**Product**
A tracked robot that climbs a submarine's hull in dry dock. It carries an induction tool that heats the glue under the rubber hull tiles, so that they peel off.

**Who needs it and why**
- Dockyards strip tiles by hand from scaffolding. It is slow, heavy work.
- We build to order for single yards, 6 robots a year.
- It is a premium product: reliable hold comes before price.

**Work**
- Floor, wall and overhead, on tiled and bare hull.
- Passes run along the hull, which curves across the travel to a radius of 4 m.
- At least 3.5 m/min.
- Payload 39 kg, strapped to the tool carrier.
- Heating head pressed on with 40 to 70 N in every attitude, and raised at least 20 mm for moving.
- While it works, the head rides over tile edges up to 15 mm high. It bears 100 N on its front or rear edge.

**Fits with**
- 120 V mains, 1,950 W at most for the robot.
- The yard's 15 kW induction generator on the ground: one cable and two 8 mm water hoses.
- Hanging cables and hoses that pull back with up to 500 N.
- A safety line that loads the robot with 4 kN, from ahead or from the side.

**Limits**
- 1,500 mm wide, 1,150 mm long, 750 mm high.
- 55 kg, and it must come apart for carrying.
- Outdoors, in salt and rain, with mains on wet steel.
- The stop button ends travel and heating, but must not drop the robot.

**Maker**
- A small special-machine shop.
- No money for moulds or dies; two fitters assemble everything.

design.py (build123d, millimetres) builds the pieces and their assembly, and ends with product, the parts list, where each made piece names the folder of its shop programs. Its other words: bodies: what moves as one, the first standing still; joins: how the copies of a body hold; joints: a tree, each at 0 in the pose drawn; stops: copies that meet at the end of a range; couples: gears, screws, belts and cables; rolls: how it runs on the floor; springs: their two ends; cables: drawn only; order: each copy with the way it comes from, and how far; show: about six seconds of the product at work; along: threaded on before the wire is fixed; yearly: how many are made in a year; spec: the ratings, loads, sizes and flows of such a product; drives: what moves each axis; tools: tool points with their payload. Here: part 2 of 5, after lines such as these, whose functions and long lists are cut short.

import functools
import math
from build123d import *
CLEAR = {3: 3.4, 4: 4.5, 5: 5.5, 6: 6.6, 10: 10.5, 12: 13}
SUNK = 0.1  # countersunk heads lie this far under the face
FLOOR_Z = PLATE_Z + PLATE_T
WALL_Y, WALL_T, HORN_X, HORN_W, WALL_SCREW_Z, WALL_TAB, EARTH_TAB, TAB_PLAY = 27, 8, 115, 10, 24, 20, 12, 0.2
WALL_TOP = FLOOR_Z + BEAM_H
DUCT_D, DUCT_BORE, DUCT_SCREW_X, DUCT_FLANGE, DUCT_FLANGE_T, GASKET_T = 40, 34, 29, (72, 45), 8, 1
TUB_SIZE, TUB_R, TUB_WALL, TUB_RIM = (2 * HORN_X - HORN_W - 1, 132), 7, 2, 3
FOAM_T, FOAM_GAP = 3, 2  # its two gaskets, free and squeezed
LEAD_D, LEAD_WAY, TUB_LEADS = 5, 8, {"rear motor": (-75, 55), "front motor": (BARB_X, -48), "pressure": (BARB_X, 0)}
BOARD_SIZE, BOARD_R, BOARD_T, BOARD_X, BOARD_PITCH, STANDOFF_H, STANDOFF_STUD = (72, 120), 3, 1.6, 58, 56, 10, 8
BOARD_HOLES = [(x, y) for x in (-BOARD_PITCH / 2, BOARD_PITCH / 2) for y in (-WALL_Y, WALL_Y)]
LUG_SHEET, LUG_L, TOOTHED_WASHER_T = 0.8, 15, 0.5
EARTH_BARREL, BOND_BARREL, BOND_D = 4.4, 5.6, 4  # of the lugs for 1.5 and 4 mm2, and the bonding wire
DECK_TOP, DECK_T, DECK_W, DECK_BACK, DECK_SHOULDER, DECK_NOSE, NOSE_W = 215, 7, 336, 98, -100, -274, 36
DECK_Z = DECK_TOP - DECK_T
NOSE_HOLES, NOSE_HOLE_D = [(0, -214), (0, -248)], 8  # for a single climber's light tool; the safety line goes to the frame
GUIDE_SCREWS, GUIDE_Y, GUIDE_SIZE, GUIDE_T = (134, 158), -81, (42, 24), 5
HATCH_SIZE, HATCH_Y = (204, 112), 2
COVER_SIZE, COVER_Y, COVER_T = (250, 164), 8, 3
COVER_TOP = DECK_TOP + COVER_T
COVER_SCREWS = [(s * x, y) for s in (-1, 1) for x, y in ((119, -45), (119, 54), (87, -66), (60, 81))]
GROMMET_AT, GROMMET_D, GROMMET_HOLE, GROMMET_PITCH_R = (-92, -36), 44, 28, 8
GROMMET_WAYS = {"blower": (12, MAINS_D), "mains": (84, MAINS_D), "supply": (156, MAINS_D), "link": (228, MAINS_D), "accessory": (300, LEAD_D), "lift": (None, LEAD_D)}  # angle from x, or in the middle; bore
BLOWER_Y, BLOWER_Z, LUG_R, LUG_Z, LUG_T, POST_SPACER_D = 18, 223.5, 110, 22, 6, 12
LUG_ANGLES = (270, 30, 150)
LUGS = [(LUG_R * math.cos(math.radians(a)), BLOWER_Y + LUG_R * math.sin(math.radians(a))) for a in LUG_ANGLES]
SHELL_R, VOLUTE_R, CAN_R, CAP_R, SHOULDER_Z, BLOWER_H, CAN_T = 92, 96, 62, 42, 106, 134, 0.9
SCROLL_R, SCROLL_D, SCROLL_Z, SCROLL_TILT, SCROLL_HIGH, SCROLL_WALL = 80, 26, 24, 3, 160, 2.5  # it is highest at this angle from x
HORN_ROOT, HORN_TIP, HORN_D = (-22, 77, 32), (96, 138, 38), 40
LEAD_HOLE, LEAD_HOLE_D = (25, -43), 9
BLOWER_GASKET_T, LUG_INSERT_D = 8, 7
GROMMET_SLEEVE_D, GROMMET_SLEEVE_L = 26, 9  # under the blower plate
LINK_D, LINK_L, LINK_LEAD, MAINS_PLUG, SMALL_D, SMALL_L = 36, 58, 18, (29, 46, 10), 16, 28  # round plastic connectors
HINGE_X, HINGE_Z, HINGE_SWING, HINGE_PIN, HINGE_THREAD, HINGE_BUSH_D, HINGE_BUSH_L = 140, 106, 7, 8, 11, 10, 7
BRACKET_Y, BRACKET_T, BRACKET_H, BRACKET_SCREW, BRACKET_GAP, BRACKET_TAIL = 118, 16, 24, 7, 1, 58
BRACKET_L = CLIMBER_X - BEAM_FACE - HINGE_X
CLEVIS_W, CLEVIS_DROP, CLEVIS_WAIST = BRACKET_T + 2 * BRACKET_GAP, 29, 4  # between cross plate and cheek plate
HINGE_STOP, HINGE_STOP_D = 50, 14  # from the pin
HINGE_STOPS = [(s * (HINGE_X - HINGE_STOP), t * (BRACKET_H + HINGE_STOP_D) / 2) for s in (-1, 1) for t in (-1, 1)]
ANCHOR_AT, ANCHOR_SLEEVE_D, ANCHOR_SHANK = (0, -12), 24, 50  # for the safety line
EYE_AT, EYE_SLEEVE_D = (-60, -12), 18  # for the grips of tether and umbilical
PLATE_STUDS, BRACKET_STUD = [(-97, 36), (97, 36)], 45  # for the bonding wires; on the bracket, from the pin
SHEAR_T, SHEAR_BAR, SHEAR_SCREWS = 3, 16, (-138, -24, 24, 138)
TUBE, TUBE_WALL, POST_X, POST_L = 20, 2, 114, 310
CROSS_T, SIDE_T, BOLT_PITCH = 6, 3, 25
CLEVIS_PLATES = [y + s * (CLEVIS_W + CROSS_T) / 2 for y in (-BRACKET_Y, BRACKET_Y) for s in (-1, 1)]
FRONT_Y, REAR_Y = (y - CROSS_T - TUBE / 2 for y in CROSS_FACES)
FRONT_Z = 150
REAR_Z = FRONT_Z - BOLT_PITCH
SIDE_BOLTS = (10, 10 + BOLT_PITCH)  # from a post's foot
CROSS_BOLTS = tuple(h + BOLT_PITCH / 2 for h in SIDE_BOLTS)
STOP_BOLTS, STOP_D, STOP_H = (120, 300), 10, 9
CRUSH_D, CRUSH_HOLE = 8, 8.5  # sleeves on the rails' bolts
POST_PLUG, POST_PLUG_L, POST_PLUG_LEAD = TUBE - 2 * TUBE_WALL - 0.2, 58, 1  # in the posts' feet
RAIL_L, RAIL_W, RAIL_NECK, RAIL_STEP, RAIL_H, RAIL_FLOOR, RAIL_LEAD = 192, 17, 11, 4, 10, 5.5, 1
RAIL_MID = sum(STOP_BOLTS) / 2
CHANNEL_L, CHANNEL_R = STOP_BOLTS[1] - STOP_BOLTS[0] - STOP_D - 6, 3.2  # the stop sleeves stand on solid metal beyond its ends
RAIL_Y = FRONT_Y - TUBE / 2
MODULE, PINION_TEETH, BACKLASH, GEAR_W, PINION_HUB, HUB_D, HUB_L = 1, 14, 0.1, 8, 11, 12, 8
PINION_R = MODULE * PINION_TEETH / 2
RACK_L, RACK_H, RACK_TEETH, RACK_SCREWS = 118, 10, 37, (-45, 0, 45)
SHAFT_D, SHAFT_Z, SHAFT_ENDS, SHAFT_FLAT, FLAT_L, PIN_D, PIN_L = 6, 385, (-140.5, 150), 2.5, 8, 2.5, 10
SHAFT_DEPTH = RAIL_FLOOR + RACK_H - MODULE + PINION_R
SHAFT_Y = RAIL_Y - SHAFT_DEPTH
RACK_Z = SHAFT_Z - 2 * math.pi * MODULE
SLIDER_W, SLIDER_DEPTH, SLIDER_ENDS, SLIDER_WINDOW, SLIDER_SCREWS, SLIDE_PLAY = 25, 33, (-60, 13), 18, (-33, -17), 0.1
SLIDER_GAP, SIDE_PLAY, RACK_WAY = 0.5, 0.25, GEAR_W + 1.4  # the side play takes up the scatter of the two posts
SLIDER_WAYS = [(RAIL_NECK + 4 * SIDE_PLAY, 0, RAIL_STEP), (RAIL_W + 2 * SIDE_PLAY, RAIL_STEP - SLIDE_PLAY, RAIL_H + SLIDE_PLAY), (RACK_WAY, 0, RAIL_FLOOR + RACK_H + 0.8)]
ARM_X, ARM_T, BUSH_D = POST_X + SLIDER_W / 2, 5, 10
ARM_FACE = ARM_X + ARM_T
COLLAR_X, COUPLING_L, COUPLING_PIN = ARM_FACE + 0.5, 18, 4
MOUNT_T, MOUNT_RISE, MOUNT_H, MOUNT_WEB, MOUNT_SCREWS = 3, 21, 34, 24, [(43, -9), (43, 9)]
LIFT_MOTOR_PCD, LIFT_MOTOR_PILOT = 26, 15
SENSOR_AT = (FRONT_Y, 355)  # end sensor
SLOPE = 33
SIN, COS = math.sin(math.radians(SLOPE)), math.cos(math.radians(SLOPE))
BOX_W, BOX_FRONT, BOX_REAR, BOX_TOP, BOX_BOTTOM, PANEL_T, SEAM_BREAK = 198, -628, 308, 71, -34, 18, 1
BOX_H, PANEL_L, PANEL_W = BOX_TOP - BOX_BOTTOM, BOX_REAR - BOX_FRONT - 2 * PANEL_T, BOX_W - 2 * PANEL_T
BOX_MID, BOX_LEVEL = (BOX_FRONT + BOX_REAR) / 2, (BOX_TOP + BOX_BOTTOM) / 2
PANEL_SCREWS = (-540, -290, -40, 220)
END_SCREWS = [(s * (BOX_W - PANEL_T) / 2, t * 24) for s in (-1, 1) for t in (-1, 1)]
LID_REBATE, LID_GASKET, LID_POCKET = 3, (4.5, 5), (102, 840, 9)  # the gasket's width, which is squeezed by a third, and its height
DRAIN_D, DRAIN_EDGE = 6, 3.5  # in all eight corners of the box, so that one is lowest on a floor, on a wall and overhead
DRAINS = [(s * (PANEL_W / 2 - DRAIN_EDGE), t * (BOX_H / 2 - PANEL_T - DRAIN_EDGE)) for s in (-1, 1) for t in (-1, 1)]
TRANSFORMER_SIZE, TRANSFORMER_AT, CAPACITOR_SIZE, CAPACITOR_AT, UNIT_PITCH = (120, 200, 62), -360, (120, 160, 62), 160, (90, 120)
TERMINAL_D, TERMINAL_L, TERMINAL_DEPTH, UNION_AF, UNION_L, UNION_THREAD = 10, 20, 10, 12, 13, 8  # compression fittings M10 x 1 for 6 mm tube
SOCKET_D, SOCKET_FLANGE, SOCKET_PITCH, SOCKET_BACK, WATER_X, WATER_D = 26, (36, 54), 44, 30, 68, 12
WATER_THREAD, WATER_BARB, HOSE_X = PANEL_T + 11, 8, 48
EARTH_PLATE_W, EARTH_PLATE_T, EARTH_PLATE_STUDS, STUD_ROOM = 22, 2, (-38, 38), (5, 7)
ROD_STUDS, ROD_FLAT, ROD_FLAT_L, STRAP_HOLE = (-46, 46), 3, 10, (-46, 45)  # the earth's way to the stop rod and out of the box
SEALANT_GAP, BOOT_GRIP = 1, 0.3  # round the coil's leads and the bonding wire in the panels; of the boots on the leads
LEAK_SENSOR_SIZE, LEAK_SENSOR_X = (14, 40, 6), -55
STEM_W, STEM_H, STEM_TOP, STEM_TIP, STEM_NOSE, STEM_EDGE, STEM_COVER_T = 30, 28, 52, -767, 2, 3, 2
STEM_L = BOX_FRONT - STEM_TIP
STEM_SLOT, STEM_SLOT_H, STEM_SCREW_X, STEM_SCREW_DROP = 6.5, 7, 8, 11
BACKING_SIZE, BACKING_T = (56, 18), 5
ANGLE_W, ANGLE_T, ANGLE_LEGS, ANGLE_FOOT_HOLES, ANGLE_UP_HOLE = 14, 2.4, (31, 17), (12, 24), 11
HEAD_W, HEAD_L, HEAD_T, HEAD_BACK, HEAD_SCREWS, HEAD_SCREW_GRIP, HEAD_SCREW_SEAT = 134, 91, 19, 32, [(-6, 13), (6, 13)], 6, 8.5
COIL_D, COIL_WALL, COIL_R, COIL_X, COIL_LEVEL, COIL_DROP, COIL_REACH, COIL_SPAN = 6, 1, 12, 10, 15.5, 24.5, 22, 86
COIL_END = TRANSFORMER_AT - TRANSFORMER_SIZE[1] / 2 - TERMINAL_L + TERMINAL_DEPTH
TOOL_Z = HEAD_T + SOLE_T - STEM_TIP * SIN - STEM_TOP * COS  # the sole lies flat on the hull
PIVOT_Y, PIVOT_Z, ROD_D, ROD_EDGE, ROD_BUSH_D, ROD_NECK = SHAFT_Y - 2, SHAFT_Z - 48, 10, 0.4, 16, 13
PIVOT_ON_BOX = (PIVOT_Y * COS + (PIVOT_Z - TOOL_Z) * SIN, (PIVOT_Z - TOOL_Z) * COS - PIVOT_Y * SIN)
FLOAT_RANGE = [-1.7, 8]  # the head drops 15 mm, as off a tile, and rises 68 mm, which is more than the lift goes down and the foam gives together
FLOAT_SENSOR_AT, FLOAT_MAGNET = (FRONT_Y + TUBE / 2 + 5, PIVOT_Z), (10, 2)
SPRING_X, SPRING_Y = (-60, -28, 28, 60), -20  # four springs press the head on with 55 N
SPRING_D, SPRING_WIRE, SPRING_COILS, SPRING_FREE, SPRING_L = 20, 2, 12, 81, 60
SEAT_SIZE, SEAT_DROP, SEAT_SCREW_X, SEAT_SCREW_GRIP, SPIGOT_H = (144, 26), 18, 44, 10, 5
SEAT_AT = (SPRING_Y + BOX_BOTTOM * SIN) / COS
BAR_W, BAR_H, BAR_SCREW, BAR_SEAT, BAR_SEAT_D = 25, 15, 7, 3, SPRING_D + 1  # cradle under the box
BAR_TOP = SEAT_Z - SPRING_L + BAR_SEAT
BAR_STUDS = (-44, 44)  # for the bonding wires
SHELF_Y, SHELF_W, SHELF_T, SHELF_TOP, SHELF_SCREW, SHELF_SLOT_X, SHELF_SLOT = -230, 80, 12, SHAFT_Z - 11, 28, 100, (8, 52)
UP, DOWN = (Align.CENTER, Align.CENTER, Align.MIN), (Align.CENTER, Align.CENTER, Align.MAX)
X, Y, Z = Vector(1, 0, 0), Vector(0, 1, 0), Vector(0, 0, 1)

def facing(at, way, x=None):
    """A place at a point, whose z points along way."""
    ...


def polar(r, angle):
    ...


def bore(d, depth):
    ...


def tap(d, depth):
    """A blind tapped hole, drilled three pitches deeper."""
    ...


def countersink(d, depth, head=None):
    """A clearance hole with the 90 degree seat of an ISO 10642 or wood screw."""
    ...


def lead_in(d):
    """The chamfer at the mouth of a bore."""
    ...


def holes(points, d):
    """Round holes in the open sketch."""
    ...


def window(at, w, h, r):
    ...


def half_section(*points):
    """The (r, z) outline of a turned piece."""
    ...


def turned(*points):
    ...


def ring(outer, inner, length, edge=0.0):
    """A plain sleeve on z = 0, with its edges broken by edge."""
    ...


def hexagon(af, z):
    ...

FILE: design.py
def duct_foot():
    with BuildSketch() as foot:
        RectangleRounded(*DUCT_FLANGE, 12)
        Circle(DUCT_BORE / 2, mode=Mode.SUBTRACT)
    return foot.sketch


def make_suction_duct():
    """Rises between the cross walls to the tub's floor."""
    with BuildPart() as duct:
        extrude(duct_foot(), DUCT_FLANGE_T)
        add(ring(DUCT_D, DUCT_BORE, WALL_TOP - FOAM_GAP - FLOOR_Z - GASKET_T))
        with Locations(*[facing((s * DUCT_SCREW_X, 0, 0), -Z) for s in (-1, 1)]):
            bore(5, DUCT_FLANGE_T)
    return duct.part


def make_duct_seal():
    """Foam between the duct and the tub."""
    return ring(DUCT_D + 4, DUCT_BORE, FOAM_T)


def tub_outline(inset, z=0):
    with BuildSketch(Plane((0, HATCH_Y, z))) as outline:
        RectangleRounded(TUB_SIZE[0] - 2 * inset, TUB_SIZE[1] - 2 * inset, TUB_R - inset)
    return outline.sketch


def make_electrics_tub():
    """Houses board, terminal and earth stud. The duct goes on through it, and steps back to the blower's eye. Screws and tabs in its floor are bedded in sealant."""
    high, top, flare = DECK_Z - FOAM_GAP - WALL_TOP, COVER_TOP - WALL_TOP, TUB_RIM - TUB_WALL
    stations = [(0, 0), (0, 5), (BLOWER_Y, top - 20), (BLOWER_Y, top)]
    screws = [(BOARD_X + x, y) for x, y in BOARD_HOLES] + [(x - BOARD_X, y) for x, y in BOARD_HOLES if y > 0]
    with BuildPart() as tub:
        extrude(tub_outline(0), high)
        extrude(tub_outline(TUB_WALL, TUB_WALL), high - TUB_WALL - 3 * flare, mode=Mode.SUBTRACT)
        extrude(tub_outline(TUB_WALL, high - 3 * flare), flare, taper=45, mode=Mode.SUBTRACT)
        extrude(tub_outline(TUB_RIM, TUB_WALL), high, mode=Mode.SUBTRACT)
        for d, mode in ((DUCT_D, Mode.ADD), (DUCT_BORE, Mode.SUBTRACT)):
            for y, z in stations:
                with BuildSketch(Plane((0, y, z))):
                    Circle(d / 2)
            loft(ruled=True, mode=mode)
        with BuildSketch():
            for points, d in ((screws, CLEAR[3]), (TUB_LEADS.values(), LEAD_WAY)):
                with Locations(*points):
                    Circle(d / 2)
            with Locations(*[(-BOARD_X, s * WALL_Y) for s in (-1, 1)]):
                Rectangle(EARTH_TAB + 3 * TAB_PLAY, WALL_T + 3 * TAB_PLAY)
        extrude(amount=TUB_WALL, mode=Mode.SUBTRACT)
    return tub.part


def make_tub_gasket():
    """Foam between the tub's rim and the deck."""
    with BuildPart() as gasket:
        extrude(tub_outline(0), FOAM_T)
        extrude(tub_outline(TUB_RIM), FOAM_T, mode=Mode.SUBTRACT)
    return gasket.part


def make_duct_gasket():
    with BuildPart() as gasket:
        extrude(duct_foot(), GASKET_T)
        with GridLocations(2 * DUCT_SCREW_X, 0, 2, 1):
            Hole(CLEAR[4] / 2)
    return gasket.part


def make_blower_gasket():
    """Foam, squeezed by 31 % between the fan shell and the duct's rim, which is flush with the blower plate."""
    return ring(64, DUCT_BORE, BLOWER_GASKET_T)


def make_drive_board():
    with BuildPart() as board:
        with BuildSketch():
            RectangleRounded(*BOARD_SIZE, BOARD_R)
            holes(BOARD_HOLES, 3.2)
        extrude(amount=BOARD_T)
    return board.part


def make_mains_terminal():
    with BuildPart() as terminal:
        Box(BOARD_PITCH + 10, 12, 3, align=UP)
        Box(40, 20, 16, align=UP)
        with GridLocations(BOARD_PITCH, 0, 2, 1):
            Hole(CLEAR[3] / 2)
        with Locations((0, 0, 16)), GridLocations(12, 0, 3, 1):
            bore(5, 3)
    return terminal.part


def ring_terminal(barrel):
    with BuildPart() as lug:
        Cylinder(4, LUG_SHEET, align=UP)
        with Locations((5, 0, 0)):
            Box(6, 4, LUG_SHEET, align=UP)
        with Locations((LUG_L - 4, 0, barrel / 2)):
            Cylinder(barrel / 2, 8, rotation=(0, 90, 0))
        Hole(2.15)
    return lug.part


# ---------------------------------------------------------------- deck and blower


def make_deck():
    half = [(NOSE_W / 2, DECK_NOSE), (DECK_W / 2, DECK_SHOULDER), (DECK_W / 2, DECK_BACK)]
    with BuildPart() as deck:
        with BuildSketch() as outline:
            Polygon(*half, *[(-x, y) for x, y in half[::-1]], align=None)
            fillet(outline.vertices(), 7)
            window((0, HATCH_Y), *HATCH_SIZE, 10)
            holes([GROMMET_AT], GROMMET_HOLE + 2.5)
            holes(NOSE_HOLES, NOSE_HOLE_D)
            holes([(s * x, GUIDE_Y) for s in (-1, 1) for x in GUIDE_SCREWS], CLEAR[5])
            holes(COVER_SCREWS, 3)
            holes(LUGS, LUG_INSERT_D)
        extrude(amount=DECK_T)
        chamfer(deck.faces().sort_by(Axis.Z)[-1].outer_wire().edges(), 0.8)
        with Locations((0, 0, DECK_T)), GridLocations(2 * HORN_X, 2 * WALL_Y, 2, 2):
            countersink(5, DECK_T)
    return deck.part


def make_lug_insert():
    """Knurled, with its flange under the deck."""
    r = LUG_INSERT_D / 2 + 0.04
    return turned((2.5, -1.5), (5, -1.5), (5, 0), (r, 0), (r, DECK_T - 0.6), (r - 0.4, DECK_T - 0.2), (2.5, DECK_T - 0.2))


def make_track_guide():
    """Keeps the upper run off the deck"""
    with BuildPart() as guide:
        with BuildSketch():
            RectangleRounded(*GUIDE_SIZE, 6)
            with GridLocations(GUIDE_SCREWS[1] - GUIDE_SCREWS[0], 0, 2, 1):
                Circle(2.5, mode=Mode.SUBTRACT)
        extrude(amount=GUIDE_T)
    return guide.part


def make_blower_plate():
    """The lid of the electrics; it is bedded in sealant that stays soft."""
    with BuildPart() as plate:
        with BuildSketch():
            with Locations((0, COVER_Y)):
                RectangleRounded(*COVER_SIZE, 12)
            holes([(0, BLOWER_Y)], DUCT_D + 2)
            holes([GROMMET_AT], GROMMET_HOLE)
            holes(LUGS[1:], CLEAR[5])
        extrude(amount=COVER_T)
        chamfer(plate.faces().sort_by(Axis.Z)[-1].outer_wire().edges(), 0.8)
        with Locations(*[(x, y, COVER_T) for x, y in COVER_SCREWS]):
            countersink(3, COVER_T)
    return plate.part


def make_front_spacer():
    return ring(POST_SPACER_D, CLEAR[5], BLOWER_Z + LUG_Z - DECK_TOP, 0.4)


def make_rear_spacer():
    return ring(POST_SPACER_D, CLEAR[5], BLOWER_Z + LUG_Z - COVER_TOP, 0.4)


def grommet_way(name):
    angle = GROMMET_WAYS[name][0]
    return (0, 0) if angle is None else polar(GROMMET_PITCH_R, angle)


def make_grommet():
    """Each cable has a bore of its own, and a tie squeezes the sleeve onto them."""
    r, neck, sleeve, end = GROMMET_D / 2, GROMMET_HOLE / 2, GROMMET_SLEEVE_D / 2, -COVER_T - GROMMET_SLEEVE_L
    with BuildPart() as body:
        revolve(half_section((0, 5), (r - 10, 5), (r - 6, 4.6), (r - 1.5, 3.2), (r, 1.5), (r, 0), (neck, 0), (neck, -COVER_T), (neck + 1, -COVER_T), (sleeve, -COVER_T - 3), (sleeve, end), (0, end)), Axis.Z)
        for name, (_, d) in GROMMET_WAYS.items():
            with Locations(grommet_way(name)):
                Hole(d / 2)
    return body.part


def blank(d):
    """Shuts a bore of the grommet that no cable uses."""
    r = d / 2 + 0.1
    return turned((0, -14), (r - 1, -14), (r, -12), (r, 0), (r + 0.7, 0), (r + 0.7, 1), (0, 1))


def make_blower_shell():
    eye, r = DUCT_BORE / 2, SHELL_R
    return turned((eye, 0), (r - 4, 0), (r, 4), (r, 19), (r - 1, 19), (r - 1, 4.4), (r - 4.4, 1), (eye, 1))


def scroll(d):
    """A ring that leans, so that it swells toward the horn."""
    with BuildPart() as tube:
        with Locations(Pos(0, 0, SCROLL_Z) * Rot(0, 0, SCROLL_HIGH) * Rot(0, -SCROLL_TILT, 0)):
            Torus(SCROLL_R, d / 2)
        split(bisect_by=Plane.XY.offset(LUG_Z))
    return tube.part


def make_blower_volute():
    axis = Vector(HORN_TIP) - Vector(HORN_ROOT)
    horn, length = facing(HORN_ROOT, axis), axis.length
    with BuildPart() as volute:
        with BuildSketch(Plane.XZ):
            with BuildLine():
                Polyline((88, 31), (67, 31), (66, 33), (64, 33), (64, 30), (14, 30), (14, 38), (0, 38), (0, 19), (VOLUTE_R, 19), (VOLUTE_R, 26), (VOLUTE_R - 1, 26))
                RadiusArc((VOLUTE_R - 1, 26), (88, 31), -8)
            make_face()
        revolve(axis=Axis.Z)
        add(scroll(SCROLL_D))
        with Locations(horn):
            Cone(11, HORN_D / 2 - 1.5, length - 16, align=UP)
            with Locations((0, 0, length - 16)):
                Cylinder(HORN_D / 2, 16, align=UP)
        with BuildSketch(Plane.XY.offset(LUG_Z)):
            with PolarLocations(LUG_R, 3, LUG_ANGLES[0]):
                Circle(8)
                Polygon((-19, -20), (3.7, -7), (3.7, 7), (-19, 20), align=None)
                Circle(CLEAR[5] / 2, mode=Mode.SUBTRACT)
            Polygon((30, 62), (88, 62), (64, 76), (58, 106), (20, 94), align=None)
        extrude(amount=LUG_T)
        with Locations((0, 0, 19)), PolarLocations(VOLUTE_R - 1, 6):
            Box(5, 9, 8, align=UP)
        with BuildSketch(Plane.XZ):
            with BuildLine():
                Polyline((88, 27.5), (11, 27.5), (11, 36), (5, 36), (5, 40), (0, 40), (0, 18), (SHELL_R - 1, 18), (SHELL_R - 1, 25), close=True)
            make_face()
        revolve(axis=Axis.Z, mode=Mode.SUBTRACT)
        add(scroll(SCROLL_D - 2 * SCROLL_WALL), mode=Mode.SUBTRACT)
        with Locations(horn * Pos(0, 0, 2.5)):
            Cone(8.5, HORN_D / 2 - 2.5, length - 2, align=UP, mode=Mode.SUBTRACT)
    return volute.part


def make_blower_stator():
    """Frame ring, field stack with its coils, brush holders and top bearing bracket."""
    with BuildPart() as stator:
        revolve(half_section((54, 30), (CAN_R - 1.5, 30), (CAN_R - 1.5, 39), (CAN_R - 0.9, 39), (CAN_R - 1.02, 44), (54, 44)), Axis.Z)
        with BuildSketch(Plane.XY.offset(42)):
            Rectangle(114, 24)
        extrude(amount=6)
        with BuildSketch(Plane.XY.offset(48)):
            RectangleRounded(88, 72, 20)
        extrude(amount=35)
        with Locations((0, 0, 83)):
            with GridLocations(70, 0, 2, 1):
                Box(6, 24, 21, align=UP)
            with GridLocations(0, 58, 1, 2):
                Box(40, 10, 8, align=UP)
        with Locations((0, 0, 94)), GridLocations(48, 0, 2, 1):
            Box(23.5, 12, 9)
        with Locations((0, 0, 103)):
            Box(76, 28, 10, align=UP)
        with Locations((0, 0, 86)):
            bore(45, 50)
        with Locations((0, 0, 110)):
            bore(22, 7)
        Hole(5)
    return stator.part


def make_blower_rotor():
    """Impeller, armature, commutator and cooling fan, with the two ball bearings."""
    with BuildPart() as rotor:
        revolve(half_section((0, 9), (7, 9), (7, 13), (80, 13), (80, 14), (4, 14), (4, 29), (10.95, 29), (10.95, 35.9), (4, 35.9), (4, 41), (17, 42), (22, 48), (22, 83), (16, 87), (12, 88), (12, 100), (4, 100), (4, 103), (10.95, 103), (10.95, 109.9), (4, 109.9), (4, 116), (35, 116), (35, 117), (6, 117), (6, 124), (0, 124)), Axis.Z)
        revolve(half_section((19, 3), (80, 3), (80, 4), (19, 4)), Axis.Z)
        with Locations((0, 0, 4)), PolarLocations(50, 9):
            Box(1, 70, 9, rotation=(0, 0, -35), align=UP)
        with Locations((0, 0, 117)), PolarLocations(23, 9):
            Box(22, 1, 9, align=UP)
    return rotor.part


def make_blower_can():
    slot, pitch, reach = 2.8, 6.4, CAP_R - 7
    with BuildPart() as can:
        for wall, mode in ((0, Mode.ADD), (CAN_T, Mode.SUBTRACT)):
            with BuildSketch(Plane.XZ) as section:
                Polygon((0, 39), (CAN_R - wall, 39), (CAN_R - 1.5 - wall, SHOULDER_Z - wall), (CAP_R + 2 - wall, SHOULDER_Z - wall), (CAP_R - wall, BLOWER_H - wall), (0, BLOWER_H - wall), align=None)
                fillet([v for v in section.vertices() if v.X > CAP_R + 5 and v.Y > 50 or v.X > 1 and v.Y > SHOULDER_Z + 5], 6 - wall)
            revolve(axis=Axis.Z, mode=mode)
        with BuildSketch(Plane.XY.offset(BLOWER_H).rotated((0, 0, 16))):
            for column in range(-5, 6):
                half = math.sqrt(reach**2 - (column * pitch) ** 2) - (abs(column) == 5) * 8
                ends = [-half, *[y for y in ((-11, 11) if column % 2 else (-21, 0, 21)) if abs(y) < half - 6], half]
                for a, b in zip(ends, ends[1:]):
                    with Locations((column * pitch, (a + b) / 2)):
                        SlotOverall(b - a - 2.4, slot, rotation=90)
        extrude(amount=-2, mode=Mode.SUBTRACT)
        with Locations((*LEAD_HOLE, SHOULDER_Z + 1)):
            bore(LEAD_HOLE_D, 4)
        with Locations((0, 0, SHOULDER_Z)), PolarLocations(50, 3, 275):
            Cone(3.5, 2.5, 2, align=UP)
    return can.part


def connector(d, length, lead, coupling):
    """A round plastic connector along z from its cable clamp, with a ribbed coupling nut or a plain flange."""
    r, neck = d / 2, lead / 2 + 2.5
    with BuildPart() as body:
        revolve(half_section((0, 0.16 * length), (lead / 2, 0.16 * length), (lead / 2, 0), (neck, 0), (neck, 0.2 * length), (0.86 * r, 0.38 * length), (0.86 * r, 0.54 * length), (0.76 * r, 0.54 * length), (0.76 * r, 0.78 * length), (0.94 * r, 0.78 * length), (0.94 * r, length), (0, length)), Axis.Z)
        with Locations((0, 0, 0.09 * length)), GridLocations(2 * neck + 1, 0, 2, 1):
            Box(4, 0.3 * d, 0.14 * length)
            Cylinder(0.05 * length - 0.3, 0.3 * d + 3, rotation=(90, 0, 0))
        with Locations((0, 0, 0.47 * length)), PolarLocations(0.86 * r, 8):
            Box(0.06 * d, 0.1 * d, 0.12 * length)
        if coupling:
            with Locations((0, 0, 0.89 * length)), PolarLocations(0.94 * r, 12):
                Box(0.06 * d, 0.12 * d, 0.19 * length)
    return body.part


def plug(d, length, lead):
    """The half with the pins."""
    with BuildPart() as body:
        add(connector(d, length, lead, True))
        with Locations((0, 0, length)):
            bore(0.75 * d, 0.2 * length)
    return body.part


def socket(d, length, lead):
    """The half with the sleeves, which is always on the supply's side."""
    with BuildPart() as body:
        add(connector(d, length, lead, False))
        with Locations((0, 0, length)):
            Cylinder(0.375 * d, 0.18 * length, align=UP)
    return body.part


def make_spare_plug():
    """The accessory lead's outlet, with sleeves, under its screw cap."""
    with BuildPart() as body:
        add(connector(SMALL_D + 2, SMALL_L, LEAD_D, True))
        with Locations((0, 0, SMALL_L)):
            Cylinder(SMALL_D / 2 - 0.5, 14, align=UP)
            with Locations((0, 0, 7)), PolarLocations(SMALL_D / 2 - 0.5, 8):
                Box(2, 2.5, 10)
    return body.part


# ---------------------------------------------------------------- frame


def make_coupling_bracket():
    """From the side beam's face, at x = 0, to the hinge. The tail runs on between the two stops, and its flanks meet them square."""
    r, tangent = BRACKET_H / 2, Vector(polar(BRACKET_H / 2, 90 - HINGE_SWING))
    tip = tangent.Y - (BRACKET_TAIL - tangent.X) * math.tan(math.radians(HINGE_SWING))
    with BuildPart() as bracket:
        with BuildSketch() as outline:
            with BuildLine():
                Polyline((BRACKET_L, r), (0, r), (0, -r), (BRACKET_L, -r))
                Polyline(*[(BRACKET_L + x, y) for x, y in ((tangent.X, -tangent.Y), (BRACKET_TAIL, -tip), (BRACKET_TAIL, tip), (tangent.X, tangent.Y))])
                for s in (-1, 1):
                    RadiusArc((BRACKET_L, s * r), (BRACKET_L + tangent.X, s * tangent.Y), s * r)
            make_face()
            fillet(outline.vertices().group_by(Axis.X)[-1], 3)
            with Locations((72, 0)):
                SlotOverall(90, 12, mode=Mode.SUBTRACT)
            holes([(BRACKET_L, 0)], HINGE_BUSH_D)
        extrude(amount=BRACKET_T)
        with Locations(facing((BRACKET_L, 0, 0), -Z), (BRACKET_L, 0, BRACKET_T)):
            lead_in(HINGE_BUSH_D)
        with Locations(*[facing((0, s * BRACKET_SCREW, BRACKET_T / 2), -X) for s in (-1, 1)]):
            tap(6, 17)
        with Locations(facing((BRACKET_L - BRACKET_STUD, r, BRACKET_T / 2), Y)):
            bore(4, BRACKET_H)
    return bracket.part


def clevis_plate(shoulder, bolts=(), studs=()):
    """y counts up from the hinges; shoulder is the upper edge on its way in from the hinge to the upper stop."""
    end, stop = HINGE_X + 13, HINGE_X - HINGE_STOP
    half = [(end, -CLEVIS_DROP), (end, BRACKET_H / 2), *shoulder, (stop - 10, CLEVIS_DROP), (stop - 30, CLEVIS_WAIST)]
    with BuildPart() as plate:
        with BuildSketch() as outline:
            Polygon(*half, *[(-x, y) for x, y in half[::-1]], align=None)
            fillet(outline.vertices(), 3)
            holes([(s * HINGE_X, 0) for s in (-1, 1)], HINGE_PIN)
            for points, d in ((HINGE_STOPS, CLEAR[6]), ([ANCHOR_AT], CLEAR[12]), ([EYE_AT], CLEAR[10]), (bolts, CLEAR[5]), (studs, 4)):
                if points:
                    holes(points, d)
        extrude(amount=CROSS_T)
        with Locations(*[facing((x, -CLEVIS_DROP, CROSS_T / 2), -Y) for x in SHEAR_SCREWS]):
            tap(4, 9)
    return plate.part


def make_cross_plate():
    heights = sorted({foot + h - HINGE_Z for foot in (REAR_Z, FRONT_Z) for h in CROSS_BOLTS})
    inside, outside, top = POST_X - TUBE / 2, POST_X + TUBE / 2, heights[-1] + 9
    return clevis_plate([(outside, CLEVIS_DROP), (outside, top), (inside, top), (inside, CLEVIS_DROP + 24)], [(s * POST_X, y) for s in (-1, 1) for y in heights], PLATE_STUDS)


def make_cheek_plate():
    """Puts the hinge pins and their stops in double shear"""
    return clevis_plate([(HINGE_X - HINGE_STOP + 10, CLEVIS_DROP)])


def make_hinge_stop():
    return ring(HINGE_STOP_D, CLEAR[6], CLEVIS_W, 0.3)


def make_eye_sleeve():
    return ring(EYE_SLEEVE_D, CLEAR[10], CLEVIS_W, 0.3)


def make_anchor_sleeve():
    return ring(ANCHOR_SLEEVE_D, CLEAR[12], CLEVIS_W, 0.3)


def make_shear_plate():
    """A truss under the frame; it takes the thrust when the climbers steer against each other, and the safety line's pull"""
    strip, side = CLEVIS_W + 2 * CROSS_T + 5, POST_X + SHEAR_BAR / 2
    x, y, bar = side - SHEAR_BAR, BRACKET_Y - strip / 2, SHEAR_BAR / 2 + 1
    with BuildPart() as plate:
        with BuildSketch() as outline:
            Rectangle(2 * side, 2 * y)
            with GridLocations(0, 2 * BRACKET_Y, 1, 2):
                Rectangle(2 * HINGE_X + 20, strip)
            Polygon((bar - x, -y), (x - bar, -y), (0, y - 2 * bar), align=None, mode=Mode.SUBTRACT)
            for s in (-1, 1):
                Polygon(*[(s * bar, y), (s * x, 2 * bar - y), (s * x, y)][::s], align=None, mode=Mode.SUBTRACT)
            fillet(outline.vertices(), 4)
            holes([(x, y) for x in SHEAR_SCREWS for y in CLEVIS_PLATES], CLEAR[4])
        extrude(amount=SHEAR_T)
    return plate.part


def make_side_plate():
    """x and y are the robot's y and z."""
    front, rear, high = FRONT_Y - TUBE / 2, REAR_Y + TUBE / 2, sum(SIDE_BOLTS)
    with BuildPart() as plate:
        with BuildSketch() as outline:
            Polygon((front, FRONT_Z), (front + TUBE, FRONT_Z), (rear - TUBE, REAR_Z), (rear, REAR_Z), (rear, REAR_Z + high), (rear - TUBE, REAR_Z + high), (front + TUBE, FRONT_Z + high), (front, FRONT_Z + high), align=None)
            fillet(outline.vertices(), 3)
            holes([(y, foot + h) for y, foot in ((FRONT_Y, FRONT_Z), (REAR_Y, REAR_Z)) for h in SIDE_BOLTS], CLEAR[5])
        extrude(amount=SIDE_T)
    return plate.part


def make_post():
    """Its rail lies on the -y face."""
    with BuildPart() as post:
        with BuildSketch():
            Rectangle(TUBE, TUBE)
            Rectangle(TUBE - 2 * TUBE_WALL, TUBE - 2 * TUBE_WALL, mode=Mode.SUBTRACT)
        extrude(amount=POST_L)
        for way, heights, d in ((X, SIDE_BOLTS, 5), (Y, CROSS_BOLTS, 5), (Y, STOP_BOLTS, 4)):
            with Locations(*[facing(way * TUBE / 2 + Z * h, way) for h in heights]):
                bore(CLEAR[d], TUBE)
        with Locations(*[facing(Y * TUBE / 2 + Z * h, Y) for h in STOP_BOLTS]):
            bore(CRUSH_HOLE, TUBE_WALL)
    return post.part


def make_crush_sleeve():
    """Passes through the post's far wall, so that the nut clamps the rail to the near one."""
    return ring(CRUSH_D, CLEAR[4], TUBE - TUBE_WALL, 0.3)


def make_post_plug():
    """Bonded in flush with the post's foot; it keeps the frame's bolts from crushing the post."""
    with BuildPart() as bar:
        Box(POST_PLUG, POST_PLUG, POST_PLUG_L, align=UP)
        chamfer(bar.edges().group_by(Axis.Z)[-1], POST_PLUG_LEAD)
        for way, heights in ((X, SIDE_BOLTS), (Y, CROSS_BOLTS)):
            with Locations(*[facing(way * POST_PLUG / 2 + Z * h, way) for h in heights]):
                bore(CLEAR[6], POST_PLUG)
    return bar.part


def make_lift_rail():
    """Along x, with its back on z = 0; the rack lies in its channel."""
    with BuildPart() as rail:
        Box(RAIL_L, RAIL_NECK, RAIL_STEP, align=UP)
        with BuildSketch(Plane.XY.offset(RAIL_STEP)) as head:
            Rectangle(RAIL_L, RAIL_W)
            chamfer(head.vertices(), RAIL_LEAD)
        extrude(amount=RAIL_H - RAIL_STEP)
        chamfer(rail.edges().filter_by(Axis.Y).group_by(Axis.Z)[-1], RAIL_LEAD)
        with BuildSketch(Plane.XY.offset(RAIL_FLOOR)):
            RectangleRounded(CHANNEL_L, GEAR_W + 0.2, CHANNEL_R)
        extrude(amount=RAIL_H, mode=Mode.SUBTRACT)
        with Locations(*[(h - RAIL_MID, 0, RAIL_H) for h in STOP_BOLTS]):
            bore(CLEAR[4], RAIL_H)
        with Locations(*[facing((RACK_Z - FRONT_Z - RAIL_MID + x, 0, 0), -Z) for x in RACK_SCREWS]):
            countersink(3, RAIL_FLOOR)
    return rail.part


def make_stop_sleeve():
    """Clamps the rail with its whole end, 50 MPa under the bolt's 2.5 kN, and stops the slider if the end sensor fails."""
    return ring(STOP_D, CLEAR[4], STOP_H, 0.4)

def make_rack():
    """Module 1, 20 degrees; the back on z = 0."""
    pitch, slant = math.pi * MODULE, math.tan(math.radians(20))
    half = lambda rise: (pitch / 2 + BACKLASH) / 2 + rise * slant
    with BuildPart() as rack:
        Box(RACK_L, GEAR_W, RACK_H, align=UP)
        with BuildSketch(Plane.XZ):
            with Locations((0, RACK_H - MODULE)), GridLocations(pitch, 0, RACK_TEETH, 1):
                Polygon(*[(s * half(rise), rise) for s, rise in ((-1, -1.25 * MODULE), (1, -1.25 * MODULE), (1, 1.2 * MODULE), (-1, 1.2 * MODULE))], align=None)
        extrude(amount=GEAR_W, both=True, mode=Mode.SUBTRACT)
        with Locations(*[facing((x, 0, 0), -Z) for x in RACK_SCREWS]):
            bore(3, 5.5)
            bore(2.5, 6.4)
    return rack.part


def make_cable_tie(width, start, end):
    """Round a bar of this width and its cables, from start to end along y."""
    with BuildPart() as tie:
        with BuildSketch():
            with Locations((0, (start + end) / 2)):
                RectangleRounded(width + 2, end - start + 2, 1)
                Rectangle(width, end - start, mode=Mode.SUBTRACT)
            with Locations((-width / 2 - 2.5, 0)):
                Rectangle(4, 5)
        extrude(amount=3)
    return tie.part


def make_grommet_tie():
    r = GROMMET_SLEEVE_D / 2
    with BuildPart() as tie:
        add(ring(2 * r + 2, 2 * r, 4.8))
        with Locations((r + 3, 0, 0)):
            Box(5, 6, 4.8, align=UP)
    return tie.part


# ---------------------------------------------------------------- lift carriage


def make_slider_left():
    """x along the rail from the cross shaft, y outward, z forward from the post's face. The cheek beside the window carries the shaft's inner bush."""
    length, middle = SLIDER_ENDS[1] - SLIDER_ENDS[0], sum(SLIDER_ENDS) / 2
    with BuildPart() as slider:
        with Locations((middle, 0, SLIDER_GAP)):
            Box(length, SLIDER_W, SLIDER_DEPTH - SLIDER_GAP, align=UP)
        for width, low, high in SLIDER_WAYS:
            with Locations((middle, 0, low)):
                Box(length, width, high - low, align=UP, mode=Mode.SUBTRACT)
        with BuildSketch(Plane.XY.offset(RAIL_FLOOR + RACK_H)):
            with Locations((0, -RACK_WAY / 2)):
                RectangleRounded(SLIDER_WINDOW, SLIDER_W, 2, align=(Align.CENTER, Align.MIN))
        extrude(amount=SLIDER_DEPTH, mode=Mode.SUBTRACT)
        with Locations(*[facing((x, SLIDER_W / 2, SHAFT_DEPTH), Y) for x in SLIDER_SCREWS]):
            bore(6, SLIDER_W)
        with Locations(facing((0, -SLIDER_W / 2, SHAFT_DEPTH), -Y), facing((PIVOT_Z - SHAFT_Z, -SLIDER_W / 2, RAIL_Y - PIVOT_Y), -Y)):
            bore(BUSH_D, SLIDER_W)
            lead_in(BUSH_D)
    return slider.part


def make_slider_right():
    with BuildPart() as slider:
        add(make_slider_left())
        mirror(about=Plane.XZ, mode=Mode.REPLACE)
    return slider.part


BAR_SCREWS = [(SPRING_Y + s * BAR_SCREW, BAR_TOP - BAR_H / 2) for s in (-1, 1)]
SHELF_SCREWS = [(SHELF_Y + s * SHELF_SCREW, SHELF_TOP - SHELF_T / 2) for s in (-1, 1)]


def make_carriage_arm():
    """x and y are the robot's y and z. The ends of the curved slot stop the tool's float."""
    front, low, top, foot = RAIL_Y - SLIDER_DEPTH, SHAFT_Z + SLIDER_ENDS[0], SHAFT_Z + MOUNT_H / 2, BAR_TOP - BAR_H - 2
    tip = SHELF_Y - SHELF_W / 2 - 3  # of the ear that carries the shelf
    reach, angle = math.hypot(PIVOT_Y, TOOL_Z - PIVOT_Z), math.degrees(math.atan2(TOOL_Z - PIVOT_Z, -PIVOT_Y))
    play = math.degrees(0.5 / reach)
    with BuildLine() as way:
        CenterArc((PIVOT_Y, PIVOT_Z), reach, angle - FLOAT_RANGE[1] + play, FLOAT_RANGE[1] - FLOAT_RANGE[0] - 2 * play)
    with BuildPart() as arm:
        with BuildSketch() as outline:
            Polygon((front, low), (FRONT_Y, low), (SPRING_Y - 16, foot), (SPRING_Y + 16, foot), (21, TOOL_Z - 32), (11, TOOL_Z + 18), (-14, TOOL_Z + 18), (-60, top - 30), (-112, top - 30), (-122, top), (front, top), (front, SHELF_TOP), (tip, SHELF_TOP), (tip, SHELF_TOP - 22), align=None)
            fillet(outline.vertices(), 5)
            with BuildSketch(mode=Mode.SUBTRACT) as opening:
                Polygon((-112, top - 46), (-112, low - 2), (SPRING_Y - 4, foot + 20), (-4, top - 46), align=None)
                fillet(opening.vertices(), 8)
            SlotArc(way.edge(), ROD_D + 1, mode=Mode.SUBTRACT)
            holes([(SHAFT_Y, SHAFT_Z)], BUSH_D)
            holes(BAR_SCREWS + SHELF_SCREWS, CLEAR[5])
            holes([(SHAFT_Y, SHAFT_Z + z) for z in SLIDER_SCREWS] + [(PIVOT_Y, PIVOT_Z)], CLEAR[6])
            holes([(SHAFT_Y + y, SHAFT_Z + z) for y, z in MOUNT_SCREWS], 4)
            holes([SENSOR_AT, FLOAT_SENSOR_AT], 5)
        extrude(amount=ARM_T)
        with Locations((SHAFT_Y, SHAFT_Z, ARM_T)):
            lead_in(BUSH_D)
    return arm.part


def make_cradle_bar():
    """Its top on z = 0; the springs stand in its shallow seats."""
    with BuildPart() as bar:
        Box(2 * ARM_X, BAR_W, BAR_H, align=DOWN)
        with Locations(*[(x, 0) for x in SPRING_X]):
            bore(BAR_SEAT_D, BAR_SEAT)
        with Locations(*[facing((s * ARM_X, t * BAR_SCREW, -BAR_H / 2), X * s) for s in (-1, 1) for t in (-1, 1)]):
            tap(5, 13)
        with Locations(*[facing((x, 0, -BAR_H), -Z) for x in BAR_STUDS]):
            tap(4, 9)
    return bar.part


def make_payload_shelf():
    """Its top on z = 0; the payload's two straps pass through the slots."""
    with BuildPart() as shelf:
        with BuildSketch():
            Rectangle(2 * ARM_X, SHELF_W)
            for s in (-1, 1):
                window((s * SHELF_SLOT_X, 0), *SHELF_SLOT, 3)
        extrude(amount=-SHELF_T)
        with Locations(*[facing((s * ARM_X, t * SHELF_SCREW, -SHELF_T / 2), X * s) for s in (-1, 1) for t in (-1, 1)]):
            tap(5, 13)
    return shelf.part


def make_spring_seat():
    """A wedge under the box, whose bottom is z = 0. Its face is square to the springs, which stand at right angles to their lever and so move straight."""
    r = SPRING_D / 2 - SPRING_WIRE - 0.3
    with BuildPart() as seat:
        with Locations(Rot(-SLOPE, 0, 0)):
            Box(*SEAT_SIZE, 2 * SEAT_DROP)
            with Locations(*[(x, 0, -SEAT_DROP) for x in SPRING_X]):
                Cone(r - 1.5, r, SPIGOT_H, align=DOWN)
        split(bisect_by=Plane.XY, keep=Keep.BOTTOM)
        with Locations(*[facing((s * SEAT_SCREW_X, 0, -SEAT_SCREW_GRIP), -Z) for s in (-1, 1)]):
            countersink(4, SEAT_SCREW_GRIP, 8)
            Cylinder(4 + SUNK, SEAT_DROP, align=UP, mode=Mode.SUBTRACT)
    return seat.part


def make_float_spring():
    return ring(SPRING_D, SPRING_D - 2 * SPRING_WIRE, SPRING_L)


def make_pivot_rod():
    with BuildPart() as rod:
        Cylinder(ROD_D / 2, 2 * ARM_X)
        chamfer(rod.edges().filter_by(GeomType.CIRCLE), ROD_EDGE)
        with Locations(*[facing(Z * s * ARM_X, Z * s) for s in (-1, 1)]):
            tap(6, 13)
    return rod.part


def make_stop_rod():
    """Glued across the box; its ends run in the arms' slots. Its two flats take the earth's studs."""
    with BuildPart() as rod:
        Cylinder(ROD_D / 2, 2 * ARM_FACE)
        chamfer(rod.edges().filter_by(GeomType.CIRCLE), ROD_EDGE)
        with Locations(*[facing((0, ROD_FLAT, z), Y, X) for z in ROD_STUDS]):
            Box(ROD_D, ROD_FLAT_L, ROD_D, align=UP, mode=Mode.SUBTRACT)
            bore(4, ROD_D)
    return rod.part


COLLAR_FLAT = COLLAR_X + HUB_L / 2
PINION_PINS = [s * (POST_X + GEAR_W / 2 + HUB_L / 2) for s in (-1, 1)]
COUPLING_PINS = [-COLLAR_X - COUPLING_PIN, COUPLING_PIN - COLLAR_X - COUPLING_L]  # through the cross shaft, and the motor's


def pin_holes(*heights):
    with Locations(*[facing((-HUB_D / 2, 0, z), -X) for z in heights]):
        bore(PIN_D, HUB_D)


def make_cross_shaft():
    with BuildPart() as shaft:
        with Locations((0, 0, SHAFT_ENDS[0])):
            Cylinder(SHAFT_D / 2, SHAFT_ENDS[1] - SHAFT_ENDS[0], align=UP)
        chamfer(shaft.edges().filter_by(GeomType.CIRCLE), 0.4)
        with Locations((-SHAFT_FLAT - 1, 0, COLLAR_FLAT)):
            Box(2, SHAFT_D, FLAT_L, mode=Mode.SUBTRACT)
        pin_holes(*PINION_PINS, COUPLING_PINS[0])
    return shaft.part


def make_spring_pin():
    r, half = PIN_D / 2 + 0.04, PIN_L / 2
    return turned((0.4, -half), (r - 0.2, -half), (r, 0.7 - half), (r, half - 0.7), (r - 0.2, half), (0.4, half))


def set_screw_holes(*heights):
    with Locations(*[facing((-HUB_D / 2, 0, z), -X) for z in heights]):
        bore(3, HUB_D / 2)


def make_pinion():
    base, root, tip = PINION_R * math.cos(math.radians(20)), PINION_R - 1.25 * MODULE, PINION_R + MODULE
    involute = lambda r: math.degrees(math.sqrt(r * r / base**2 - 1) - math.acos(base / r))
    half = lambda r: math.degrees((math.pi * MODULE / 2 - BACKLASH) / 2 / PINION_R) + involute(PINION_R) - involute(r)
    flank = [(r, half(r)) for r in (base, (base + tip) / 2 - 0.15, tip)]
    step = 360 / PINION_TEETH
    with BuildPart() as pinion:
        with BuildSketch():
            with BuildLine():
                for turn in (k * step for k in range(PINION_TEETH)):
                    for s in (-1, 1):
                        ThreePointArc(*[polar(r, turn + s * a) for r, a in flank])
                        Line(polar(root, turn + s * (flank[0][1] + 0.6)), polar(base, turn + s * flank[0][1]))
                    ThreePointArc(*[polar(tip, turn + s * flank[-1][1]) for s in (-1, 0, 1)])
                    ThreePointArc(*[polar(root, turn + a) for a in (flank[0][1] + 0.6, step / 2, step - flank[0][1] - 0.6)])
            make_face()
        extrude(amount=GEAR_W)
        Cylinder(PINION_HUB / 2, GEAR_W + HUB_L, align=UP)
        Hole(SHAFT_D / 2)
        with Locations((0, 0, GEAR_W + HUB_L), facing((0, 0, 0), -Z)):
            lead_in(SHAFT_D)
        pin_holes(GEAR_W + HUB_L / 2)
    return pinion.part


def make_shaft_collar():
    with BuildPart() as collar:
        add(ring(HUB_D, SHAFT_D, HUB_L, 0.3))
        set_screw_holes(HUB_L / 2)
    return collar.part


def make_shaft_coupling():
    """A cross pin through each shaft carries the torque."""
    with BuildPart() as coupling:
        add(ring(HUB_D, SHAFT_D, COUPLING_L, 0.3))
        pin_holes(COUPLING_PIN, COUPLING_L - COUPLING_PIN)
    return coupling.part


MOUNT_NOSE, MOUNT_HEEL = -18, 51


def make_motor_mount():
    """A Z of sheet. The foot lies on z = 0, and the cross shaft's axis is z."""
    t, web = MOUNT_T, MOUNT_WEB
    with BuildPart() as mount:
        with BuildSketch(Plane.XZ) as section:
            Polygon((MOUNT_HEEL, 0), (MOUNT_HEEL, t), (web + t, t), (web + t, MOUNT_RISE), (MOUNT_NOSE, MOUNT_RISE), (MOUNT_NOSE, MOUNT_RISE - t), (web, MOUNT_RISE - t), (web, 0), align=None)
            for r, corners in ((t, [(web + t, t), (web, MOUNT_RISE - t)]), (2 * t, [(web, 0), (web + t, MOUNT_RISE)])):
                fillet([v for v in section.vertices() if any(math.dist((v.X, v.Y), c) < 0.01 for c in corners)], r)
        extrude(amount=MOUNT_H / 2, both=True)
        Hole((LIFT_MOTOR_PILOT + 0.25) / 2)
        with PolarLocations(LIFT_MOTOR_PCD / 2, 4, 45):
            Hole(CLEAR[3] / 2)
        with Locations(*MOUNT_SCREWS):
            Hole(CLEAR[4] / 2)
    return mount.part


def make_lift_motor():
    """Gearbox and motor behind the mounting face."""
    with BuildPart() as case:
        revolve(half_section((3.05, 2), (LIFT_MOTOR_PILOT / 2, 2), (LIFT_MOTOR_PILOT / 2, 0), (16, 0), (16, -34), (17, -34), (17, -36), (16.3, -37), (17, -38), (17, -70), (0, -70), (0, -14.1), (5.1, -14.1), (5.1, -9.9), (3.05, -9.9)), Axis.Z)
        with PolarLocations(LIFT_MOTOR_PCD / 2, 4, 45):
            bore(3, 7)
    return case.part


def make_lift_motor_cap():
    """Over the brake and the encoder."""
    with BuildPart() as cap:
        Cylinder(17.5, 24, align=DOWN)
        fillet(cap.edges().sort_by(Axis.Z)[0], 8)
    return cap.part


def make_lift_motor_shaft():
    with BuildPart() as shaft:
        revolve(half_section((0, -14), (5, -14), (5, -10), (SHAFT_D / 2, -10), (SHAFT_D / 2, 10.6), (SHAFT_D / 2 - 0.4, 11), (0, 11)), Axis.Z)
        pin_holes(ARM_FACE + MOUNT_RISE + COUPLING_PINS[1])
    return shaft.part


def sensor(reach):
    """A threaded barrel with its lock nut; z = 0 is the arm's inner face."""
    with BuildPart() as barrel:
        with Locations((0, 0, -reach)):
            Cylinder(2.5, reach + 18, align=UP)
        extrude(hexagon(7, ARM_T), 2.5)
    return barrel.part


FLOAT_SENSOR_REACH = ARM_X - BOX_W / 2 - FLOAT_MAGNET[1] - 1.5


# ---------------------------------------------------------------- tool


def panel():
    """Top or bottom of the box: y counts from the stop rod, z up from the lower face."""
    with BuildPart() as board:
        with Locations((0, BOX_MID, 0)):
            Box(PANEL_W, PANEL_L, PANEL_T, align=UP)
        with Locations(*[facing((s * PANEL_W / 2, y, PANEL_T / 2), X * s) for s in (-1, 1) for y in PANEL_SCREWS]):
            bore(2.8, 25)
    return board.part


def lid_rim(width):
    """A band of this width round the floor of the lid's rebate."""
    w, length = PANEL_W - 2 * LID_REBATE, PANEL_L - 2 * LID_REBATE
    with BuildSketch() as band:
        with Locations((0, BOX_MID)):
            Rectangle(w + 2 * width, length + 2 * width)
            Rectangle(w, length, mode=Mode.SUBTRACT)
    return band.sketch


def make_box_top():
    """The lid, hollowed from below; the other five panels are glued together and sealed with paint inside and out."""
    with BuildPart() as top:
        add(panel())
        chamfer(top.faces().sort_by(Axis.Z)[-1].edges(), SEAM_BREAK)
        extrude(lid_rim(LID_REBATE), LID_GASKET[1], mode=Mode.SUBTRACT)
        with BuildSketch():
            with Locations((0, BOX_MID)):
                RectangleRounded(*LID_POCKET[:2], 12)
        extrude(amount=LID_POCKET[2], mode=Mode.SUBTRACT)
    return top.part


def make_lid_gasket():
    """Sponge, glued into the lid's rebate; it seals against sides and ends."""
    with BuildPart() as gasket:
        extrude(lid_rim(LID_GASKET[0]), LID_GASKET[1])
    return gasket.part


UNIT_SCREWS = [(s * UNIT_PITCH[0] / 2, at + t * UNIT_PITCH[1] / 2) for at in (TRANSFORMER_AT, CAPACITOR_AT) for s in (-1, 1) for t in (-1, 1)]


def make_box_bottom():
    with BuildPart() as bottom:
        add(panel())
        with Locations(*[facing((s * SEAT_SCREW_X, SEAT_AT, 0), -Z) for s in (-1, 1)]):
            bore(2.8, PANEL_T - 2)
        with Locations(*[facing((x, y, 0), -Z) for x, y in UNIT_SCREWS]):
            countersink(5, PANEL_T)
        with Locations(STRAP_HOLE):
            Hole(BOND_D / 2 + SEALANT_GAP)
    return bottom.part


def make_box_side_right():
    """x counts from the stop rod, y up, z outward."""
    with BuildPart() as side:
        with BuildSketch():
            with Locations((BOX_MID, BOX_LEVEL)):
                Rectangle(PANEL_L, BOX_H)
            holes([(0, 0), PIVOT_ON_BOX], ROD_BUSH_D)
        extrude(amount=PANEL_T)
        chamfer(side.faces().sort_by(Axis.Z)[-1].outer_wire().edges(), SEAM_BREAK)
        with Locations(*[(x, y, PANEL_T) for x in PANEL_SCREWS for y in (BOX_TOP - PANEL_T / 2, BOX_BOTTOM + PANEL_T / 2)]):
            countersink(4, PANEL_T, 8)
        with Locations(*[facing((BOX_MID + s * PANEL_L / 2, BOX_LEVEL + y, PANEL_T / 2), X * s) for s in (-1, 1) for _, y in END_SCREWS[:2]]):
            bore(2.8, 25)
    return side.part


def make_box_side_left():
    with BuildPart() as side:
        add(make_box_side_right())
        mirror(about=Plane.YZ, mode=Mode.REPLACE)
    return side.part


def box_end():
    """y counts from the box's middle, z outward."""
    with BuildPart() as end:
        Box(BOX_W, BOX_H, PANEL_T, align=UP)
        chamfer(end.edges().filter_by(Plane.XY), SEAM_BREAK)
        with Locations(*[(x, y, PANEL_T) for x, y in END_SCREWS]):
            countersink(4, PANEL_T, 8)
        with Locations(*DRAINS):
            Hole(DRAIN_D / 2)
    return end.part


def make_box_front():
    with BuildPart() as end:
        add(box_end())
        with Locations(*[(s * COIL_X, STEM_TOP - COIL_DROP - BOX_LEVEL) for s in (-1, 1)]):
            Hole(COIL_D / 2 + SEALANT_GAP)
        with Locations(*[(s * STEM_SCREW_X, STEM_TOP - STEM_SCREW_DROP - BOX_LEVEL, PANEL_T) for s in (-1, 1)]):
            bore(CLEAR[6], PANEL_T)
        with Locations((0, STEM_TOP + ANGLE_UP_HOLE - BOX_LEVEL, PANEL_T)):
            bore(2, 14)
    return end.part


def make_box_rear():
    with BuildPart() as end:
        add(box_end())
        Hole(SOCKET_D / 2)
        with GridLocations(2 * WATER_X, 0, 2, 1):
            Hole(WATER_D / 2 + 0.25)
        with Locations((0, 0, PANEL_T)), GridLocations(0, SOCKET_PITCH, 1, 2):
            bore(2, 14)
        with Locations(*[facing((x, 0, 0), -Z) for x in EARTH_PLATE_STUDS]):
            bore(*STUD_ROOM)
    return end.part


def make_earth_plate():
    """Lies inside the rear panel, under the nuts of both water couplings, and joins them to the socket's earth."""
    with BuildPart() as plate:
        with BuildSketch() as outline:
            SlotCenterToCenter(2 * WATER_X, EARTH_PLATE_W)
            Circle(SOCKET_D / 2 + 7)
            fillet([v for v in outline.vertices() if abs(v.X) < SOCKET_D and abs(v.Y) > 1], 5)
            holes([(0, 0)], SOCKET_D + 2)
            holes([(s * WATER_X, 0) for s in (-1, 1)], WATER_D + 0.5)
            holes([(x, 0) for x in EARTH_PLATE_STUDS], 4)
        extrude(amount=EARTH_PLATE_T)
    return plate.part


def rod_bush(end):
    """z = 0 is the box's side, into which it is bonded."""
    r, body, neck = ROD_D / 2 + 0.05, ROD_BUSH_D / 2 - 0.05, ROD_NECK / 2
    return turned((r, -PANEL_T), (body - 0.6, -PANEL_T), (body, 0.6 - PANEL_T), (body, 0), (10, 0), (10, 1.5), (neck, 1.5), (neck, end), (r + 0.4, end), (r, end - 0.4))


def make_pivot_bush():
    """Keeps the box midway between the sliders."""
    return rod_bush(POST_X - SLIDER_W / 2 - BOX_W / 2 - 0.3)


def make_stop_bush():
    return rod_bush(ARM_X - BOX_W / 2 - 0.6)


def unit(size):
    with BuildPart() as case:
        with BuildSketch():
            RectangleRounded(*size[:2], 8)
        extrude(amount=size[2])
        with Locations(*[facing((s * UNIT_PITCH[0] / 2, t * UNIT_PITCH[1] / 2, 0), -Z) for s in (-1, 1) for t in (-1, 1)]):
            bore(5, 14)
    return case.part


def make_transformer():
    return unit(TRANSFORMER_SIZE)


def make_coil_terminal():
    """One pole of the transformer, and one way of the coil's water."""
    r, seat, floor = TERMINAL_D / 2, COIL_D / 2 + 0.05, TERMINAL_L - TERMINAL_DEPTH
    return turned((2, 0), (r + 2, 0), (r + 2, 4), (r, 4), (r, TERMINAL_L), (seat + 0.8, TERMINAL_L), (seat, TERMINAL_L - 2), (seat, floor), (2, floor))


def make_union_nut():
    """With its olive, which grips the tube."""
    with BuildPart() as nut:
        extrude(hexagon(UNION_AF, 0), UNION_L)
        Hole(COIL_D / 2)
        with Locations(facing((0, 0, 0), -Z)):
            bore(TERMINAL_D, UNION_THREAD + 1)
    return nut.part


def make_terminal_boot():
    """Waits on the lead until the union is tight, and is then pushed over it, so that no bare metal is left; z as on the terminal."""
    r, lead, top = UNION_AF / math.sqrt(3) + 0.2, (COIL_D - BOOT_GRIP) / 2, TERMINAL_L - UNION_THREAD + UNION_L + 0.5
    return turned((r, 0), (r + 1.4, 0), (r + 1.4, top + 0.5), (lead + 1.2, top + 6), (lead + 1.2, top + 10), (lead, top + 10), (lead, top + 5), (r, top))


def make_leak_sensor():
    with BuildPart() as case:
        with BuildSketch():
            RectangleRounded(*LEAK_SENSOR_SIZE[:2], 3)
        extrude(amount=LEAK_SENSOR_SIZE[2])
    return case.part


def make_capacitor():
    return unit(CAPACITOR_SIZE)


def socket_flange():
    with BuildSketch() as flange:
        RectangleRounded(*SOCKET_FLANGE, 8)
        holes([(0, s * SOCKET_PITCH / 2) for s in (-1, 1)], 3.2)
    return flange.sketch


def make_power_socket():
    """Its leads are potted in the back shell."""
    r, back = SOCKET_D / 2 - 0.25, -GASKET_T - PANEL_T - SOCKET_BACK
    with BuildPart() as body:
        extrude(socket_flange(), 3)
        revolve(half_section((0, back), (9, back), (9, back + 8), (r, back + 12), (r, 18), (10, 18), (10, 6), (0, 6)), Axis.Z)
    return body.part


def make_socket_gasket():
    with BuildPart() as gasket:
        extrude(socket_flange(), GASKET_T)
        Hole(SOCKET_D / 2)
    return gasket.part


def make_water_coupling():
    with BuildPart() as body:
        revolve(half_section((0, -WATER_THREAD - WATER_BARB), (4, -WATER_THREAD - WATER_BARB), (4, -WATER_THREAD), (WATER_D / 2, -WATER_THREAD), (WATER_D / 2, 2), (8, 2), (8, 20), (0, 20)), Axis.Z)
        extrude(hexagon(19, 0), 4)
        Hole(3)
    return body.part


# The coil's 1500 A would heat a steel screw between its leads with 100 W. So stem and head are of laminate and glued, the angle is plastic, and the screws
# through head, sole and stem are of glass-filled PPS. The nearest metal, the angle's three small stainless screws, takes 0.2 W each.
def make_stem():
    """y runs back from the tip, and the top face is z = 0. The notch sits on the head, and each of the coil's leads has a groove of its own."""
    with BuildPart() as stem:
        with Locations((0, STEM_L / 2, 0)):
            Box(STEM_W, STEM_L, STEM_H, align=DOWN)
        fillet(stem.edges().filter_by(Axis.Y).group_by(Axis.Z)[-1], STEM_EDGE)
        with Locations(*[(s * COIL_X, STEM_L / 2, -STEM_H) for s in (-1, 1)]):
            Box(STEM_SLOT, STEM_L, STEM_SLOT_H, align=UP, mode=Mode.SUBTRACT)
        with Locations(Rot(-SLOPE, 0, 0)):
            Box(2 * STEM_W, 2 * HEAD_BACK, 2 * STEM_H, align=DOWN, mode=Mode.SUBTRACT)
            Box(2 * STEM_W, 2 * STEM_NOSE, 10, mode=Mode.SUBTRACT)
            with Locations(*[(x, y, HEAD_SCREW_GRIP) for x, y in HEAD_SCREWS]):
                bore(CLEAR[4], HEAD_SCREW_GRIP)
                Cylinder(HEAD_SCREW_SEAT / 2, STEM_H, align=UP, mode=Mode.SUBTRACT)
        with Locations(*[facing((s * STEM_SCREW_X, STEM_L, -STEM_SCREW_DROP), Y) for s in (-1, 1)]):
            tap(6, 14)
        with Locations(*[(0, STEM_L - y, 0) for y in ANGLE_FOOT_HOLES]):
            tap(3, 8)
    return stem.part


STEM_COVER_L = STEM_L - (HEAD_BACK - STEM_H * SIN) / COS - 1  # from the box to the head's rear face


def make_stem_cover():
    """Glued over the leads; it carries on the keel's ramp."""
    with BuildPart() as cover:
        Box(STEM_W, STEM_COVER_L, STEM_COVER_T, align=UP)
    return cover.part


def make_stem_backing():
    """Spreads the pull of the stem's screws over the plywood."""
    with BuildPart() as plate:
        with BuildSketch():
            RectangleRounded(*BACKING_SIZE, 4)
            holes([(s * STEM_SCREW_X, 0) for s in (-1, 1)], CLEAR[6])
        extrude(amount=BACKING_T)
    return plate.part


def make_stem_angle():
    """The corner lies on the x axis; the foot runs toward -y."""
    t, (foot, leg) = ANGLE_T, ANGLE_LEGS
    with BuildPart() as angle:
        with BuildSketch(Plane.YZ) as section:
            Polygon((0, 0), (0, leg), (-t, leg), (-t, t), (-foot, t), (-foot, 0), align=None)
            for r, corner in ((t, (-t, t)), (2 * t, (0, 0))):
                fillet([v for v in section.vertices() if math.dist((v.X, v.Y), corner) < 0.01], r)
        extrude(amount=ANGLE_W / 2, both=True)
        with Locations(*[(0, -y, t) for y in ANGLE_FOOT_HOLES], facing((0, -t, ANGLE_UP_HOLE), -Y)):
            bore(CLEAR[3], t)
    return angle.part


# The coil in the head's coordinates: where it starts, and each feed, turn of the tube and bend
COIL_KNEE, COIL_TANGENT = (COIL_DROP * COS - COIL_LEVEL) / SIN, COIL_R * math.tan(math.radians(SLOPE / 2))
COIL_LEAD = COIL_END - STEM_TIP - COIL_KNEE - COIL_TANGENT
COIL_START = Vector(COIL_X, (COIL_END - STEM_TIP) * COS + COIL_DROP * SIN, (COIL_END - STEM_TIP) * SIN - COIL_DROP * COS)
COIL_HEADING, COIL_TOWARD = Vector(0, -COS, -SIN), Vector(0, -SIN, COS)
